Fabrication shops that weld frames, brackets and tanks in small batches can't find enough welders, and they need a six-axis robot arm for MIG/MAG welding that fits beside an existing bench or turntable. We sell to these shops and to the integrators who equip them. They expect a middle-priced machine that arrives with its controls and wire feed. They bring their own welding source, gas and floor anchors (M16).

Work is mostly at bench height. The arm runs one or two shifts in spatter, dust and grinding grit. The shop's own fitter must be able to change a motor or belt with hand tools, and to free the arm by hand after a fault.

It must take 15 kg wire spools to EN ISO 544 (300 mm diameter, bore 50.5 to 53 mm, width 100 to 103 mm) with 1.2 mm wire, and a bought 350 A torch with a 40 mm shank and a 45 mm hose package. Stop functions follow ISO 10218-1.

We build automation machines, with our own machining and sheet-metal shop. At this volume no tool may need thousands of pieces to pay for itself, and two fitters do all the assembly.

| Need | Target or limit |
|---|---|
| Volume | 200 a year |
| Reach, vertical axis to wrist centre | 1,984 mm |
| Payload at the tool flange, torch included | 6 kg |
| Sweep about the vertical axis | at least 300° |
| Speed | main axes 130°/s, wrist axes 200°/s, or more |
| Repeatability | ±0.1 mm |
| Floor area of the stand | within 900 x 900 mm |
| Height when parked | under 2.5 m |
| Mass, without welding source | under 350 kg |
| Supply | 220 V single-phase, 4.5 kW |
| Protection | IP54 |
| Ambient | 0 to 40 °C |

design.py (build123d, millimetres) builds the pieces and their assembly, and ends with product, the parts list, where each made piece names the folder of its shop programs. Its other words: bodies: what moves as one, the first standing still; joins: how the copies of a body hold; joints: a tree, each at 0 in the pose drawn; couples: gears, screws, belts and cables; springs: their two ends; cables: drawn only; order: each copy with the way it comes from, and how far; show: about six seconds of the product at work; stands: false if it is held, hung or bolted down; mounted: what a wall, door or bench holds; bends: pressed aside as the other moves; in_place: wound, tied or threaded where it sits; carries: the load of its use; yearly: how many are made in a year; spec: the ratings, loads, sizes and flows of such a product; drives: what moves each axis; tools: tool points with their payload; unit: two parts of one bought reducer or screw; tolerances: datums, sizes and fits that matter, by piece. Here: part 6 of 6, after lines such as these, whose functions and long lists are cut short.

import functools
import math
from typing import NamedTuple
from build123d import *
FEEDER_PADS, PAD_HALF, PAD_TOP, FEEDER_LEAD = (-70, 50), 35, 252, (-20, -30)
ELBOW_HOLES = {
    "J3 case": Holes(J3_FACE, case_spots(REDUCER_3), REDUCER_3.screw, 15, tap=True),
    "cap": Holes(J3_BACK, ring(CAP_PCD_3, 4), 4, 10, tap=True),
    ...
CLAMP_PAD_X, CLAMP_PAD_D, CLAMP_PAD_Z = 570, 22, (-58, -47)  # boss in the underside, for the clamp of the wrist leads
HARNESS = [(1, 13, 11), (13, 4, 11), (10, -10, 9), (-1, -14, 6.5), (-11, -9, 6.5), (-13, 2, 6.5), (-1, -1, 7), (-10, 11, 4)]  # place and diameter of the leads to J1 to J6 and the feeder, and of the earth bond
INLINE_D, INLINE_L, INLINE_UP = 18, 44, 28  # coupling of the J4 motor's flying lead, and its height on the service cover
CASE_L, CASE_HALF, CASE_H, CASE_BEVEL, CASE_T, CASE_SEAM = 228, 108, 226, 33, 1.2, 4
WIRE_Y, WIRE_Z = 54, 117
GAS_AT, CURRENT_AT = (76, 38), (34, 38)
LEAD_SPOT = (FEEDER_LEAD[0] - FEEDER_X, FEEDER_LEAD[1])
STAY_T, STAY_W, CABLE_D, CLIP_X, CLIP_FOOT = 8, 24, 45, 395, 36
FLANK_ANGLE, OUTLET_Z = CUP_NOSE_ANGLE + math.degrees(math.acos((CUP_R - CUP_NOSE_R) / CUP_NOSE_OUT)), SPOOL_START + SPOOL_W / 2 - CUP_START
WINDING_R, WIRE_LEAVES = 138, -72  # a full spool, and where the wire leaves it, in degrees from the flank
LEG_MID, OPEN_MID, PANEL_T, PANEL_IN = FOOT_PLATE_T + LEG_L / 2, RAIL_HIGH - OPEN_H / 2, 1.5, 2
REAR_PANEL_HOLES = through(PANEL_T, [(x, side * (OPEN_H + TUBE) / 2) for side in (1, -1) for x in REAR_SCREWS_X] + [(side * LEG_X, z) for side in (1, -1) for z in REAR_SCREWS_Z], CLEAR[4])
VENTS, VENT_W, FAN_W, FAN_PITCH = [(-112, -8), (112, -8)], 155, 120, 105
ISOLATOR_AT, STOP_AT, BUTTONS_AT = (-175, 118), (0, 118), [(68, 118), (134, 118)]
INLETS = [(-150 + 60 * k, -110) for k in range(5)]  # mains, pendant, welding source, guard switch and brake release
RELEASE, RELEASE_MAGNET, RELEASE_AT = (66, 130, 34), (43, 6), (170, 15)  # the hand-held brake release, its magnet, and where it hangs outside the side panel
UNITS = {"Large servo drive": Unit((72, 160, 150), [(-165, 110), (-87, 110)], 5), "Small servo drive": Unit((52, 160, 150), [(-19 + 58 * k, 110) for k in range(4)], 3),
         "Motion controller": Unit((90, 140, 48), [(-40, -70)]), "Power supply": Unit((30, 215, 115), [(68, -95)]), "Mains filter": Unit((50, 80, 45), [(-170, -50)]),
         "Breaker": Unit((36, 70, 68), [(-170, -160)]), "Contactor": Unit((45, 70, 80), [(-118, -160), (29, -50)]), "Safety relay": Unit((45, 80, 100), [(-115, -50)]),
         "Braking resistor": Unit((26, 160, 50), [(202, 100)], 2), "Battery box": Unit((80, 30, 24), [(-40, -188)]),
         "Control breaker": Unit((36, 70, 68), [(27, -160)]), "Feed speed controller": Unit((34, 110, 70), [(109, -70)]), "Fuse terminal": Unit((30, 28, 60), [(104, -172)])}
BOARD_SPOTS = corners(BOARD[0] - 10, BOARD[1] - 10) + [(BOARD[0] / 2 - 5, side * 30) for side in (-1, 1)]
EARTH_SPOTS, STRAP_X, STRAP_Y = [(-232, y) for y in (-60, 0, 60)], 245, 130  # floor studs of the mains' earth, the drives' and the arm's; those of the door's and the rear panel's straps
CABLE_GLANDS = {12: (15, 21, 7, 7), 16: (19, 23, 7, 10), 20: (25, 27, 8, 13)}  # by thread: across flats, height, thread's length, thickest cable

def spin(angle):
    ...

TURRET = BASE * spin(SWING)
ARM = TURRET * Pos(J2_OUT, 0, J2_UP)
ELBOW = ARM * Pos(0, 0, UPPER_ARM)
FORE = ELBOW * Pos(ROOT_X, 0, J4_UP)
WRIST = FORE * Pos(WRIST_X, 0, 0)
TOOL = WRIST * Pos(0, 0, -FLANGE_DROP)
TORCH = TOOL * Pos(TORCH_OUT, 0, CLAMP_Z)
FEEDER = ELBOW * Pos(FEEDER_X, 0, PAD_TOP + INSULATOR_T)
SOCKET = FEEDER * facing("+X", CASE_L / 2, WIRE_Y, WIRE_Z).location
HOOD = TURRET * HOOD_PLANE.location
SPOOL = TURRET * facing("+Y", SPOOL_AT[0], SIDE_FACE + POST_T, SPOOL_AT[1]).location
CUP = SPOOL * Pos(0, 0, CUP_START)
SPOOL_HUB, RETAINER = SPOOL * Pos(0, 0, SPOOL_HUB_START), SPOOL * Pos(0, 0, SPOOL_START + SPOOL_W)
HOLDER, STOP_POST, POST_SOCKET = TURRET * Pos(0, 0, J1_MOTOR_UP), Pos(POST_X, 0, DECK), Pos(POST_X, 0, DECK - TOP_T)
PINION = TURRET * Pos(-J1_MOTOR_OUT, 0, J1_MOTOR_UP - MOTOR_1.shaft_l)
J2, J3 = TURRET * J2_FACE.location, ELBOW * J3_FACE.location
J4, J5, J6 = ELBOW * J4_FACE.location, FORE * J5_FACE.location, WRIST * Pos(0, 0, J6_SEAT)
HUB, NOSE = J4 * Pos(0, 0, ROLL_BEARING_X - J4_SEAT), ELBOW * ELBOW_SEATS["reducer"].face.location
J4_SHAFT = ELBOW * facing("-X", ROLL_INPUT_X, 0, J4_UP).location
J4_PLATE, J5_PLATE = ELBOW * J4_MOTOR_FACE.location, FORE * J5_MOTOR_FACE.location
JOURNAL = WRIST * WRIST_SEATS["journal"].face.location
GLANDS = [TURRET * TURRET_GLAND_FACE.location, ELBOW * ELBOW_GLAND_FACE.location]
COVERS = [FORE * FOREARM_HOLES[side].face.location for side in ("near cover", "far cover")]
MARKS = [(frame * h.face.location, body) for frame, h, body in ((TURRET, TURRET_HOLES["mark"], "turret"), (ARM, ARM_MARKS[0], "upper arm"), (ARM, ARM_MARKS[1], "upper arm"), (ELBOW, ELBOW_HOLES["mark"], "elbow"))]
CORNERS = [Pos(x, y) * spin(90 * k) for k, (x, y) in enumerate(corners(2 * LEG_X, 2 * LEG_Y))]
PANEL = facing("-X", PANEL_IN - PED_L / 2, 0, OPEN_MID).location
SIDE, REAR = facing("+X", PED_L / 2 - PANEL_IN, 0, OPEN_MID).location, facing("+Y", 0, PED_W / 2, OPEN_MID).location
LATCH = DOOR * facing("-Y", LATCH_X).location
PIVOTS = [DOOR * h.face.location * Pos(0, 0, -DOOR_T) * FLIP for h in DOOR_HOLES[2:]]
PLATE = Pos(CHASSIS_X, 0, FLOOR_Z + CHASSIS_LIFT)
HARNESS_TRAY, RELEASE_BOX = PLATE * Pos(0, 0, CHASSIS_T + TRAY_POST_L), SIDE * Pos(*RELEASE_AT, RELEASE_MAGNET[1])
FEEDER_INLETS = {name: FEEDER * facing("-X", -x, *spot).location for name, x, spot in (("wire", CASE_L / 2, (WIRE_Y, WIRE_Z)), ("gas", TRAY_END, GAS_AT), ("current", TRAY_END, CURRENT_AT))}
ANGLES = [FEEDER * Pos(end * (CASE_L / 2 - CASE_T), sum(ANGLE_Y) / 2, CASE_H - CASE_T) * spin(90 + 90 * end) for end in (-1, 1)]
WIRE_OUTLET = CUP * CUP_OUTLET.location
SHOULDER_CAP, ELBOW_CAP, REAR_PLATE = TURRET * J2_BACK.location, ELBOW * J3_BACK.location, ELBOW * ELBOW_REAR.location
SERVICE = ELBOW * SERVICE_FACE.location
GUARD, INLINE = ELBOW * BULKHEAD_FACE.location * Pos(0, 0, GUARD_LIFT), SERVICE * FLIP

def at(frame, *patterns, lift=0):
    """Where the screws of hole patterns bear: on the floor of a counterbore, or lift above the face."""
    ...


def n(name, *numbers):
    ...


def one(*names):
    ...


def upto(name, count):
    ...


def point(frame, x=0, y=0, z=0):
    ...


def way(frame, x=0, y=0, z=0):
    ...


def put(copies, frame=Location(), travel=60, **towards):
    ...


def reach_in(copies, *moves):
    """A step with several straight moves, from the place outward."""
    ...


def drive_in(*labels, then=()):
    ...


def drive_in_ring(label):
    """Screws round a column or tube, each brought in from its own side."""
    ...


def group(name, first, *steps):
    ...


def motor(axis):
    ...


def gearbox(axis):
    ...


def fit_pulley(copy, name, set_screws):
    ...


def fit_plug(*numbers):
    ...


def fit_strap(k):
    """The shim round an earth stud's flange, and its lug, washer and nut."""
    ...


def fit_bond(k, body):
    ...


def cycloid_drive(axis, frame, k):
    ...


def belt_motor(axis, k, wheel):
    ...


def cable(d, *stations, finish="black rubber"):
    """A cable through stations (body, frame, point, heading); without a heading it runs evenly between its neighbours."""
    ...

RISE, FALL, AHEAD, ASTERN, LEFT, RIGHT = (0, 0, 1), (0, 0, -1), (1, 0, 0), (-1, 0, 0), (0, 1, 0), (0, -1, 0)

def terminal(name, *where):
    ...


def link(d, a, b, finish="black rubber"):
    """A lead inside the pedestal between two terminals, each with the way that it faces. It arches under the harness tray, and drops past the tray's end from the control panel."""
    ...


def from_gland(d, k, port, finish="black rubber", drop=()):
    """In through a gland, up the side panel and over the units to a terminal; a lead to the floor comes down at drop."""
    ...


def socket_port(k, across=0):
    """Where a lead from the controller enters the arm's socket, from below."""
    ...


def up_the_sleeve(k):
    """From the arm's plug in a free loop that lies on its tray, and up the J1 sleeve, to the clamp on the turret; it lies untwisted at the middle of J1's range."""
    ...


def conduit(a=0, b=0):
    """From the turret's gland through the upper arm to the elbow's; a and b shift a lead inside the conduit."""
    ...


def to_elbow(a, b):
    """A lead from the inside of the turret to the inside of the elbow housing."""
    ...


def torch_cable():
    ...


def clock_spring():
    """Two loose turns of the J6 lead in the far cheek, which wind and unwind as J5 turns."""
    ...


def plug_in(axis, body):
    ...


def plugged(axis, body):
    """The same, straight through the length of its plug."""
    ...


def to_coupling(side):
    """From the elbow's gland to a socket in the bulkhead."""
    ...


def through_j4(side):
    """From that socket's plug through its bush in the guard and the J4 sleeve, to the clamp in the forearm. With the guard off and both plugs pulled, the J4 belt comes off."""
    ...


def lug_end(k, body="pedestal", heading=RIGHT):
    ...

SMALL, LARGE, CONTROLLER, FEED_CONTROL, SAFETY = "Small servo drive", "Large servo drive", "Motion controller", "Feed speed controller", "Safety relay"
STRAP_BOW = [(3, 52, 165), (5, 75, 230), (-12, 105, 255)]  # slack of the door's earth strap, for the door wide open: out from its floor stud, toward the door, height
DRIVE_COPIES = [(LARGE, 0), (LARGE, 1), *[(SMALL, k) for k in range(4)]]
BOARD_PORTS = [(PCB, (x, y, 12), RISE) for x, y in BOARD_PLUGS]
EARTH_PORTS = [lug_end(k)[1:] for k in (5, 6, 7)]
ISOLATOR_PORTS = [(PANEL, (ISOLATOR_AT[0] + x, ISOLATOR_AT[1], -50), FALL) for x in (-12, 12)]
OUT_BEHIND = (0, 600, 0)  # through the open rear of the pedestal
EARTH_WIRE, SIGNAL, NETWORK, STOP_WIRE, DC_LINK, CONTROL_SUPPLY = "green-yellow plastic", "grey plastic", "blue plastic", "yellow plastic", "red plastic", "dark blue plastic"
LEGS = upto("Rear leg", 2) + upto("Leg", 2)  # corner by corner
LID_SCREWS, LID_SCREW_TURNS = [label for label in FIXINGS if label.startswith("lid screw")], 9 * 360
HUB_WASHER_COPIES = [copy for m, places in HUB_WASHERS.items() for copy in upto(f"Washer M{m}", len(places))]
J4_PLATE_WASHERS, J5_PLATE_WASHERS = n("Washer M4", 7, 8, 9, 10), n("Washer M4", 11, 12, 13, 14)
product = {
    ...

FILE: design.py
    # Rated: the motor's torque through the ratio at 80% (cycloidal) or 70% (strain wave), or the reducer's rating if that is less.
    "drives": [*[{"joint": axis, "by": [f"{axis} stator-1", f"{axis} rotor-1"], "rated": rated, "peak": peak, "speed": speed, "brake": True} for axis, rated, peak, speed in
                 (("J1", 460, 1380, 148), ("J2", 960, 2400, 148), ("J3", 259, 770, 297), ("J4", 39, 98, 450), ("J5", 29, 56, 225), ("J6", 11, 33, 450))],
               {"joint": "wire feed", "by": ["Feed unit-1", "Feed roll-1"], "rated": 3, "peak": 6, "speed": 1000, "brake": False}],
    "carries": [{"on": one("Spool spindle"), "newtons": 200}, {"on": one("Feeder tray"), "newtons": 150}],
    "tools": [{"on": "Tool flange-1", "at": point(TOOL), "payload_kg": 6}],
    # Mains, 220 V 21 A in 4 mm2: gland, isolator, C25 breaker, filter; from there through two contactors in series to the six drives, and through the C4 breaker to the power supply.
    # DC link, 310 to 390 V in 4 mm2: common to the six drives. The J2 drive's chopper feeds the braking resistor, 5 kW peak and 200 W mean, whose thermal switch is in the stop circuit.
    # Leads straight from the supply are 1.5 mm2. The fuse terminal has a 2 A link for the brake release (0.6 A), with its lead and the brake cores behind it, and one for the fans (0.25 A).
    # Earth: the mains' core, the drives' and the arm's each have a welded stud; door and rear panel have straps; a 4 mm2 bond runs to turret and elbow, beside each motor's own earth core.
    # Stop: mushroom button, pendant stop and enabling switch, guard switch and the torch's collision sensor are wired to the safety relay in two channels, without the controller.
    # The relay at once inhibits the welding source and the wire feed and has the drives brake the arm; 0.5 s later it opens safe torque off on all six, both contactors and the brakes' supply.
    # Each drive has one hybrid lead to its motor by way of the arm's connector, with power, earth, brake and encoder cores: 2.5 mm2 for J1 and J2, 1 mm2 for J3, 0.5 mm2 for the wrist.
    # Each drive's brake output works its relay on the brake board. These relays, the brake release and the battery box join the brake and encoder cores at the arm's socket.
    # The brake release is fed ahead of the safety relay, and frees one axis at a time with motor power off. It is worked on its lead, from outside the arm's reach, with the door shut and the arm in a sling.
    # The leads are rated for a twist of 180 degrees a metre; the two wrist leads, of which 0.85 m between guard and clamp take J4's twist, for 360.
    # One lead serves feed motor, gas valve and collision sensor, whose cores go on inside the torch cable. Cores that run together are drawn as one cable
    # Welding current, 350 A in 50 mm2: panel plug, feed unit, torch cable, contact tip. Gas: valve, hose, feed unit, torch cable, nozzle.
    # The welding source, its cable and gas hose to the feeder, and the pendant are separate units.
    "cables": [
        cable(42, *conduit(), finish="#3e3e40 plastic"),
        cable(CABLE_D, *torch_cable(), finish="#505052 rubber"), cable(4, *torch_cable(), finish=SIGNAL),
        cable(10, ("turret", WIRE_OUTLET, (0, 0, -30), RISE), ("turret", WIRE_OUTLET, (0, 0, 30), RISE), ("turret", TURRET, (-465, 305, 615)), ("upper arm", ARM, (-810, 435, 350)), ("upper arm", ARM, (-970, 485, 665)),
              ("elbow", ELBOW, (-870, 435, 110)), ("elbow", FEEDER, (-445, 265, -15), (1, -0.5, 0.1)), ("elbow", FEEDER_INLETS["wire"], (0, 0, 26), FALL), ("elbow", FEEDER, (-34, WIRE_Y, WIRE_Z), AHEAD),
              finish="#6a6a6c plastic"),  # the wire's conduit, 2 m for the 1.8 m that the stretched arm needs
        cable(1.2, ("turret", CUP * spin(FLANK_ANGLE + WIRE_LEAVES), (WINDING_R + 0.8, 0, OUTLET_Z), LEFT), ("turret", WIRE_OUTLET, (0, 0, -30), RISE), finish="copper"),  # the welding wire, from the spool into its conduit
        cable(13, ("elbow", FEEDER_INLETS["current"], (0, 0, -34), FALL), ("elbow", FEEDER, (-4, *CURRENT_AT), AHEAD), ("elbow", FEEDER, (56, WIRE_Y, WIRE_Z - 11), RISE)),
        cable(8, ("elbow", FEEDER_INLETS["gas"], (0, 0, -42), FALL), ("elbow", FEEDER, (50, *GAS_AT), AHEAD), ("elbow", FEEDER, (CASE_L / 2 - CASE_T - 6, WIRE_Y - 2, WIRE_Z - 32), AHEAD), finish="blue plastic"),
        *[link(HARNESS[k][2], terminal(*drive, -1), socket_port(k)) for k, drive in enumerate(DRIVE_COPIES)], link(7, terminal(FEED_CONTROL, 0, 1), socket_port(6)),
        cable(11, *up_the_sleeve(0), ("turret", TURRET, (8, 6, 290), RISE), plug_in("J1", "turret")),
        cable(11, *up_the_sleeve(1), ("turret", TURRET, (36, 14, 280)), ("turret", TURRET, (62, 50, 360)), ("turret", TURRET, (64, 98, 370), LEFT), plug_in("J2", "turret")),
        cable(9, *up_the_sleeve(2), *to_elbow(0, -8), ("elbow", ELBOW, (-34, -22, 132)), ("elbow", ELBOW, (-32, 14, 120)), ("elbow", ELBOW, (-26, 38, 94), FALL), ("elbow", ELBOW, (-18, 46, 66), (0.3, 0.75, -0.6)), plug_in("J3", "elbow")),
        cable(6.5, *up_the_sleeve(3), *to_elbow(8, -2), ("elbow", ELBOW, (-22, -44, 168)), ("elbow", ELBOW, (8, -32, 186)), ("elbow", ELBOW, (16, -4, 208), LEFT), ("elbow", ELBOW, (2, 28, 212)),
              ("elbow", INLINE, (0, INLINE_L / 2, INLINE_UP), RIGHT)),  # with slack to draw the service cover off
        cable(6.5, ("elbow", INLINE, (0, -INLINE_L / 2, INLINE_UP), RIGHT), ("elbow", ELBOW, (6, 26, 116)), ("elbow", ELBOW, (32, 30, 116)), ("elbow", ELBOW, (44, 40, 94), (0.4, 0, -1)), plug_in("J4", "elbow")),
        cable(6.5, *up_the_sleeve(4), *to_elbow(5, 7), *to_coupling(-1)), cable(6.5, *through_j4(-1), *plugged("J5", "forearm")),
        cable(6.5, *up_the_sleeve(5), *to_elbow(0, 1), *to_coupling(1)),
        cable(6.5, *through_j4(1), ("forearm", WRIST, (-190, 46, 0)), ("forearm", WRIST, (-130, 72, 8)), ("forearm", WRIST, (-60, 75, 34)), *clock_spring(), ("forearm", WRIST, (15, 92, 8)),
              ("wrist", WRIST, (0, 68, 0), RIGHT), ("wrist", WRIST, (0, 52, 0), RIGHT), plug_in("J6", "wrist")),
        cable(7, *up_the_sleeve(6), *to_elbow(-5, 7), ("elbow", ELBOW, (*FEEDER_LEAD, 215), RISE), ("elbow", FEEDER, (*LEAD_SPOT, 12), RISE), ("elbow", FEEDER, (0, 0, 170)),
              ("elbow", FEEDER, (-2, 50, 216)), ("elbow", FEEDER, (-2, 87, WIRE_Z + 80), FALL)),
        from_gland(4, 0, EARTH_PORTS[0], EARTH_WIRE, (EARTH_SPOTS[0][0], -115, 220)), link(4, EARTH_PORTS[1], terminal(LARGE, 0, 1, 25), EARTH_WIRE),
        cable(4, ("pedestal", *EARTH_PORTS[2]), *[("pedestal", Location(), spot) for spot in ((-232, 12, 220), (-190, 20, 335), (200, 150, 345))], ("pedestal", *socket_port(7)[:2], RIGHT), finish=EARTH_WIRE),
        cable(4, *up_the_sleeve(7), ("turret", HOLDER, (-8, 50, 50)), ("turret", HOLDER, (-4, 82, 22), FALL), lug_end(8, "turret", LEFT), finish=EARTH_WIRE),
        cable(4, lug_end(8, "turret"), ("turret", HOLDER, (4, 86, 30), RISE), ("turret", HOLDER, (30, 30, 70)), ("turret", HOLDER, (20, -50, 70)), *to_elbow(-8, -2),
              *[("elbow", at(ELBOW, ELBOW_HOLES["earth way"])[0], (0, 0, z), RISE) for z in (-12, 0)], lug_end(9, "elbow", LEFT), finish=EARTH_WIRE),
        cable(4, lug_end(1), *[("pedestal", Location(), (STRAP_X + x, -STRAP_Y - y, z)) for x, y, z in STRAP_BOW], lug_end(3, "door", LEFT), finish=EARTH_WIRE),
        cable(4, lug_end(2), ("pedestal", Location(), (STRAP_X - 10, STRAP_Y + 95, 200)), lug_end(4, heading=LEFT), finish=EARTH_WIRE),
        from_gland(10, 0, ISOLATOR_PORTS[0]), link(7, ISOLATOR_PORTS[1], terminal("Breaker", 0, -1)), link(7, terminal("Breaker", 0, 1), terminal("Mains filter", 0, -1)),
        link(7, terminal("Mains filter", 0, 0), terminal("Contactor", 0, -1)), link(4, terminal("Mains filter", 0, 1), terminal("Control breaker", 0, 1)), link(4, terminal("Control breaker", 0, -1), terminal("Power supply", 0, -1)),
        link(7, terminal("Contactor", 0, 1), terminal("Contactor", 1, -1)), link(7, terminal("Contactor", 1, 1), terminal(LARGE, 0, 1, -15)),

        *[link(d, terminal(*a, end, across), terminal(*b, end, -across), finish) for a, b in zip(DRIVE_COPIES, DRIVE_COPIES[1:])
          for d, end, across, finish in ((7, 1, 15, "black rubber"), (6, 1, 5, DC_LINK), (4, 0, 15, NETWORK), (4, 0, 5, STOP_WIRE), (4, -1, 15, SIGNAL), (4, 0, 21, CONTROL_SUPPLY))],
        link(4, terminal("Power supply", 0, 0, 10), terminal(SMALL, 3, 0, 21), CONTROL_SUPPLY),
        cable(6, ("pedestal", *terminal(LARGE, 1, 1, 27)), *[("pedestal", PLATE, spot) for spot in ((-30, 192, 200), (170, 192, 200), (202, 175, 160))], ("pedestal", *terminal("Braking resistor", 0, 1)[:2], FALL), finish=DC_LINK),
        link(4, terminal("Braking resistor", 0, -1), terminal(SAFETY, 0, 1, 16), STOP_WIRE),
        link(4, terminal(CONTROLLER, 0, 1, -25), terminal(LARGE, 0, 0, -15), NETWORK), link(4, terminal(CONTROLLER, 0, 1, 25), terminal(FEED_CONTROL), SIGNAL),
        link(4, terminal("Power supply", 0, 0), terminal(CONTROLLER, 0, 0, 25), SIGNAL), link(4, terminal("Power supply", 0, 0, -6), terminal(SAFETY, 0, 0), SIGNAL),
        link(5, (PANEL, (*STOP_AT, -50), FALL), terminal(SAFETY, 0, 1, 6), STOP_WIRE), link(4, terminal(SAFETY, 0, 1, 11), socket_port(6, 10), STOP_WIRE),
        *[from_gland(6, k, terminal(SAFETY, 0, -1, -5 * k), STOP_WIRE) for k in (1, 2, 3)], from_gland(8, 1, terminal(CONTROLLER, 0, -1)), from_gland(8, 2, terminal(CONTROLLER, 0, 0)),
        link(4, terminal(CONTROLLER, 0, -1, -12), terminal(SAFETY, 0, -1, 12), STOP_WIRE), link(4, terminal(SAFETY, 0, 0, 6), terminal(FEED_CONTROL, 0, -1), SIGNAL),
        *[link(4, terminal(SAFETY, 0, -1, 6 * k), terminal("Contactor", k, 0), STOP_WIRE) for k in (0, 1)], link(4, terminal(SAFETY, 0, 1, -10), terminal(LARGE, 0, 0, -5), STOP_WIRE),
        link(4, terminal(SAFETY, 0, 1), BOARD_PORTS[0], SIGNAL), link(5, terminal(SMALL, 3, -1, 15), BOARD_PORTS[1], SIGNAL), link(6, BOARD_PORTS[2], socket_port(2, 12)),
        link(4, terminal("Power supply", 0, 0, 6), terminal("Fuse terminal", 0, 0, -9), CONTROL_SUPPLY), from_gland(4, 4, terminal("Fuse terminal", 0, 0, 9), SIGNAL), from_gland(6, 4, socket_port(1, 12)),
        cable(10, ("pedestal", SIDE, (*INLETS[4], CABLE_GLANDS[20][1]), RISE), ("pedestal", SIDE, (INLETS[4][0] + 12, -150, 58)), ("pedestal", SIDE, (RELEASE_AT[0] - 30, -186, 40)),
              *[("pedestal", RELEASE_BOX, (0, -RELEASE[1] / 2 - out, RELEASE[2] / 2), LEFT) for out in (80, 16)]),  # the brake release's lead; its coils are left off
        link(4, terminal("Battery box"), socket_port(0, 12), SIGNAL),
        *[link(4, (PANEL, (*p, -50), FALL), terminal(CONTROLLER, 0, end, -25)) for p, end in zip(BUTTONS_AT, (0, -1))],
        *[link(4, (PANEL, (x + 40, y + 56, -PANEL_T - 25), FALL), terminal("Fuse terminal", 0, 0, across), SIGNAL) for (x, y), across in zip(VENTS, (3, -3))],
        cable(4, ("elbow", FEEDER, (-11, 87, WIRE_Z + 80), RISE), ("elbow", FEEDER, (-46, 78, 206)), ("elbow", FEEDER, (-90, 80, 150)), ("elbow", FEEDER_INLETS["gas"], (0, 44, -18), RIGHT)),
        cable(4, ("elbow", FEEDER, (7, 87, WIRE_Z + 80), RISE), ("elbow", FEEDER, (44, 70, 206)), ("elbow", FEEDER, (CASE_L / 2 - CASE_T - 6, WIRE_Y - 14, WIRE_Z + 28), AHEAD), finish=SIGNAL)],
    "order": [
        {"put": one("Top plate")}, put(one("Seat plate"), z=-1), put(one("Post socket"), z=-1), put(LEGS, z=-1), put(n("Front rail", 2), y=-1), put(n("Rear rail", 2), y=1), put(n("Side rail", 3), x=-1), put(n("Side rail", 4), x=1),
        put(one("Front rail"), y=-1), put(one("Rear rail"), y=1), put(one("Side rail"), x=-1), put(n("Side rail", 2), x=1), put(one("Floor panel"), travel=150, z=-1),
        put(one("Control panel"), x=-1), put(one("Side panel"), x=1), put(one("Door stop"), y=-1), put(upto("Foot plate", 4), z=-1),
        *[put(n("Gusset", 2 * k + 1 + i), corner * spin(90 * i), 120, x=1) for k, corner in enumerate(CORNERS) for i in (0, 1)],
        put(n("Earth stud", 1, 2, 5, 6, 7), travel=14), put(upto("Chassis standoff", 4), z=-1), put(one("Door seal"), y=-1), put(one("Dowel 8x20") + n("Diamond pin 8x20", 3)),
        group("stop post", one("Stop post"), put(n("Dowel 4x16", 4), travel=20, z=-1)), put(["@stop post"], travel=80), *drive_in("stop post", then=[(0, 0, -50), OUT_BEHIND]),
        put(upto("Vent grille", 2), PANEL), put(upto("Fan", 2), PANEL, z=-1), *drive_in("fans", then=[(60, 0, 0), OUT_BEHIND]),
        put(one("Isolator contacts"), PANEL, z=-1), put(one("Isolator front"), PANEL), *drive_in("isolator"),
        put(one("Stop disc"), PANEL), put(one("Stop barrel", "Stop head"), PANEL), put(one("On barrel", "On button"), PANEL), put(one("Off barrel", "Off button"), PANEL),
        *[reach_in(one(f"{name} contacts"), (70, 0, 0), OUT_BEHIND) for name in ("Stop", "On", "Off")], put(upto("Cable gland", len(INLETS)), SIDE), reach_in(upto("Locknut M20", len(INLETS)), (-60, 0, 0), OUT_BEHIND),
        group("door", one("Door"), put(one("Clinch nut"), PIVOTS[0], 10), put(n("Clinch nut", 2), PIVOTS[1], 10), put(n("Earth stud", 3), y=1), *fit_strap(3),
              put(one("Latch housing", "Latch handle"), LATCH), *drive_in("latch")),
        put(["@door"], travel=80, y=-1), put(upto("Door washer", 2), y=-1),
        *[step for label, z in (("upper pivot", -20), ("lower pivot", 20)) for step in drive_in(label, then=[(-40, 0, z), OUT_BEHIND])], reach_in(one("Latch cam"), (0, 12, 0), (60, 0, 0), OUT_BEHIND), *drive_in("cam"),
        group("controller", one("Chassis plate"), put(upto("Board standoff", len(BOARD_SPOTS))), put([c for name, unit in UNITS.items() for c in upto(name, len(unit.places))]), *drive_in("units"), put(one("Brake board")), *drive_in("board"),
              put(upto("Tray post", 4)), *drive_in("tray posts"), put(one("Harness tray")), *drive_in("harness tray")),
        group("J1 reducer", gearbox("J1"), put(one("Centre gear")), *drive_in("centre gear"), put(one("Large bearing inner ring", "Large bearing outer ring"), travel=30)),
        group("turret", one("Turret"), put(one("J1 seal"), travel=90, z=-1), put(one("J1 case O-ring"), z=-1), put(["@J1 reducer"], travel=80, z=-1), *drive_in("J1 case")),
        group("base", one("Base"), put(one("J1 sleeve"), travel=120), put(one("Sleeve O-ring"), travel=160), put(n("Port O-ring", 5), travel=120), put(["@turret"], travel=160), *drive_in("J1 carrier"),
              put(one("Foot O-ring"), z=-1)),
        put(["@base"], travel=170), *drive_in("base", then=[(0, 0, -50), OUT_BEHIND]), put(upto("Lifting eye", 4)),
        reach_in(one("Arm socket", "Arm plug"), (-60, 0, 0), OUT_BEHIND), *drive_in("arm socket"), put(one("Brake release", "Release magnet"), SIDE),
        *[step for k in (1, 2, 5, 6, 7) for step in fit_strap(k)], put(["@controller"], travel=520, y=1), *drive_in("chassis", then=[(0, 0, 200), OUT_BEHIND]),
        *fit_bond(1, "turret"), group("harness holder", one("Harness holder"), put(one("Harness clamp"), travel=20)), put(["@harness holder"], travel=320), *drive_in("harness holder"),
        group("rear panel", one("Rear panel"), put(n("Earth stud", 4), y=-1), *fit_strap(4)),
        put(one("Rear panel seal"), REAR), put(n("Spacer M4", *range(7, 7 + len(REAR_PANEL_HOLES.spots))), REAR, 10), put(["@rear panel"], REAR), put(upto("Tapping screw", len(REAR_PANEL_HOLES.spots)), REAR, 20),
        group("J1 motor", motor("J1"), put(one("Pinion"), travel=70, z=-1), put(one("Pinion set screw"), PINION, 10, x=1)), put(one("J1 motor O-ring"), travel=300), put(["@J1 motor"], travel=300), *drive_in("J1 motor"),
        cycloid_drive("J2", J2, 1), put(["@J2 drive"], J2, 300), *drive_in("J2 case"),
        group("upper arm", one("Upper arm"), put(upto("Port O-ring", 4), J2, 70, z=-1), put(upto("Diamond pin 8x20", 2), J2, 70, z=-1)), put(["@upper arm"], J2, 90), put(HUB_WASHER_COPIES, J2), *drive_in("J2 hub large", "J2 hub small"),
        cycloid_drive("J3", J3, 2), belt_motor("J4", 1, "J4 motor pulley-1"),
        group("J4 reducer", gearbox("J4"), put(one("J4 shaft"), J4_SHAFT, 20), *drive_in("J4 shaft"), put(one("J4 bearing inner ring", "J4 bearing outer ring"), J4_SHAFT, 40),
              *fit_pulley("J4 shaft pulley-1", "J4 shaft pulley", upto("Dog screw", 2))),
        group("roll hub", one("Roll hub"), put(one("J4 sleeve"), HUB, 20, z=-1), put(upto("Dowel", 2), HUB, 20)),
        group("elbow", one("Elbow housing"), put(upto("Lead coupling", 2), J4_PLATE, 80), *fit_bond(2, "elbow"), put(one("Lead gland"), travel=20), put(["@J3 drive"], J3, 280), *drive_in("J3 case"),
              put(["@J4 reducer"], J4, 220), *drive_in("J4 case"), put(["@J4 motor"], J4_PLATE, 190), {"put": one("J4 belt"), "in_place": "threaded"}, put(J4_PLATE_WASHERS, J4_PLATE, 80), *drive_in("J4 plate"),
              put(one("Roll disc"), HUB, 30), put(one("Roll bearing inner ring", "Roll bearing outer ring"), HUB, 30), put(one("Roll ring"), HUB, 20), *drive_in("roll ring"), put(["@roll hub"], HUB, 230), *drive_in("roll hub"),
              put(upto("Guard standoff", 3), GUARD, 80), put(one("Lead guard"), GUARD, 60), *drive_in("lead guard"), put(n("Lead grommet", 2, 3), GUARD, 60)),
        put(["@elbow"], J3, 70, z=-1), *drive_in("J3 hub large", "J3 hub small"),
        group("J5 reducer", gearbox("J5"), *fit_pulley("J5 pulley-2", "J5 reducer pulley", n("Pulley set screw", 5, 6))), belt_motor("J5", 2, "J5 pulley-1"),
        group("tool flange", one("Tool flange"), put(n("Port O-ring", 6), travel=20)),
        group("J6 drive", one("J6 motor plate"), put(gearbox("J6"), travel=20, z=-1), put(one("Wrist nose"), z=-1), *drive_in("nose"), put(motor("J6")), *drive_in("J6 motor", "J6 input"),
              put(["@tool flange"], z=-1), *drive_in("tool flange")),
        group("forearm", one("Forearm"), reach_in(one("Lead clamp"), (0, 0, 20), Vector(way(FORE, x=-1)) * (CLAMP_PAD_X + 20)), *drive_in("lead clamp"), put(one("Wrist body"), WRIST, 120, x=1), put(["@J5 reducer"], J5, 80), *drive_in("J5 case", "J5 output"),
              put(n("Large bearing inner ring", 2) + n("Large bearing outer ring", 2), JOURNAL), put(one("Wrist journal"), JOURNAL, 70), *drive_in("journal"), put(one("Lead grommet"), JOURNAL),
              put(["@J6 drive"], travel=130, z=-1), *drive_in("J6 plate"),
              put(["@J5 motor"], J5, 160), {"put": one("J5 belt"), "in_place": "threaded"}, put(J5_PLATE_WASHERS, J5_PLATE), *drive_in("J5 plate")),
        put(["@forearm"], HUB, 30), *drive_in_ring("root"),
        *[step for k, label in enumerate(("turret gland", "elbow gland")) for step in
          (*[put(n(name, k + 1), GLANDS[k], 20) for name in ("Gland O-ring", "Gland flange")], *drive_in(label), put(n("Conduit fitting", k + 1), GLANDS[k], 20))],
        *fit_plug(1, 2, 3, 4, 5), *[step for k, (place, body) in enumerate(MARKS) for step in (put(n("Zero mark", k + 1), place, 10), *drive_in(f"mark {k + 1}"))],
        *[put(one(name), HOOD, 130) for name in ("Motor cover seal", "Motor cover")], *drive_in("hood right", "hood left"),
        *[put(copies, SHOULDER_CAP) for copies in (one("Cap gasket"), upto("Spacer M5", 4), one("Shoulder cap"))], *drive_in("shoulder cap"),
        *[put(one(name), ELBOW_CAP) for name in ("Elbow cap O-ring", "Elbow cap")], *drive_in("elbow cap"),
        group("service cover", one("Service cover"), put(one("J4 coupling"), INLINE), *drive_in("J4 coupling")), put(one("Service O-ring"), SERVICE), put(["@service cover"], SERVICE), *drive_in("service cover"),
        *[put(copies, REAR_PLATE) for copies in (one("Rear gasket"), upto("Spacer M4", 6), one("Rear plate"))], *drive_in("rear plate"),
        put(one("Wrist lid O-ring")), put(one("Wrist lid")), *drive_in("wrist lid"),
        *[step for k, label in enumerate(("near cover", "far cover")) for step in
          (*[put(copies, COVERS[k], 20) for copies in (n("Fork gasket", k + 1), n("Spacer M3", *range(6 * k + 1, 6 * k + 7)), n("Fork cover", k + 1))], *drive_in(label))],
        group("spool holder", one("Spool bracket"), put(one("Spool spindle"), SPOOL), *drive_in("spindle"), put(one("Spool stud"), SPOOL, 30), put(one("Jam nut"), SPOOL, 100), put(n("Dowel 4x16", 3), SPOOL, 100)),
        put(["@spool holder"], SPOOL), *drive_in("spool bracket"),
        put(one("Spool cover"), SPOOL, 140), *drive_in("spool cover"), put(n("Wire gland", 2), WIRE_OUTLET, 20), put(n("Locknut M16", 2), WIRE_OUTLET, 20, z=-1),
        group("spool hub", one("Spool hub"), put(n("Dowel 8x20", 2), SPOOL, 140)),
        *[put([copy], SPOOL, 170) for copy in ("@spool hub", "Felt washer-1", "Brake washer-1", "Brake spring-1", "Washer M10-4", "Self-locking nut-1", "Self-locking nut-2", "Washer M10-5",
                                               "Wire spool-1", "Spool retainer-1")],
        reach_in(one("Thumb screw"), Vector(way(RETAINER, x=1)) * 24, Vector(way(RETAINER, z=1)) * 170), group("spool lid", one("Spool lid"), put(one("Spool lid seal"), SPOOL, 20, z=-1)), *[put([copy], SPOOL, 170) for copy in ("@spool lid", "Spool knob-1")],
        group("tray", one("Feeder tray"), put(one("Cable stay"), travel=20, z=-1), *drive_in("stay"), put(one("Cable clip")), *drive_in("clip"),
              put(one("Gas valve"), FEEDER, 40, x=1), put(one("Welding plug") + n("Locknut M16", 3), FEEDER, 40, x=-1), put(n("Locknut M20", len(INLETS) + 1), FEEDER, 40, x=1)),
        put(one("Feeder insulator")), put(["@tray"]), put(upto("Insulating bush", 4)), put(upto("Large washer M6", 4)), *drive_in("tray"), put(one("Feed unit", "Feed roll")), *drive_in("feed unit"),
        group("feeder case", one("Feeder shell"), *[put(n("Corner angle", k + 1), place, 20, x=1, z=-1) for k, place in enumerate(ANGLES)], put(one("Wire gland"), FEEDER, 40, x=-1), put(one("Locknut M16"), FEEDER, 40, x=1),
              *[put(n("Hinge fixed leaf", k) + n("Hinge moving leaf", k), travel=20) for k in (1, 2)], *drive_in("shell hinges"), put(one("Feeder lid"), z=-1), *drive_in("lid hinges")),
        put(["@feeder case"], travel=240), *drive_in("shell side", "shell back", *LID_SCREWS), put(one("Torch socket"), SOCKET, 30), *drive_in("torch socket"),
        group("torch clamp", one("Torch clamp"), put(upto("Dowel 5x24", 2), TORCH, 30, x=-1)), group("torch holder", one("Torch bracket"), put(["@torch clamp"], TORCH, x=1), *drive_in("torch clamp")),
        group("torch spacer", one("Torch spacer"), put(one("Dowel 4x16"), travel=20), put(n("Dowel 4x16", 2), travel=20, z=-1)),
        put(["@torch spacer"], z=-1), put(["@torch holder"], z=-1), put(upto("Torch bush", 6), z=-1), put(upto("Washer M4", 6), z=-1), *drive_in("torch bracket"), put(one("Torch body", "Torch neck"), z=-1), *drive_in("clamp screw")],
    "show": [{"move": {"J1": 25, "J2": -32, "J3": -8, "J4": 25, "J5": 10, "J6": -25}, "seconds": 1.4},
             {"move": {"J1": 70, "J2": -40, "J3": 2, "J4": -25, "J5": 5, "J6": 25, "wire feed": 1080, "spool": 156}, "seconds": 2.2, "steady": True},
             {"move": {"J1": 45, "J2": 12, "J3": -15, "J4": 0, "J5": -108, "J6": 0}, "seconds": 1.3},
             {"move": {"J1": 0, "J2": 0, "J3": 0, "J5": 0}, "seconds": 1.1}],
    "stands": False,
    "mounted": upto("Foot plate", 4),
    # The bought vents, switches and glands bring their own gaskets and filter mats, which are left off
    "spec": {"grams": 270000, "volts": 220, "watts": 4500, "ip": 54}}
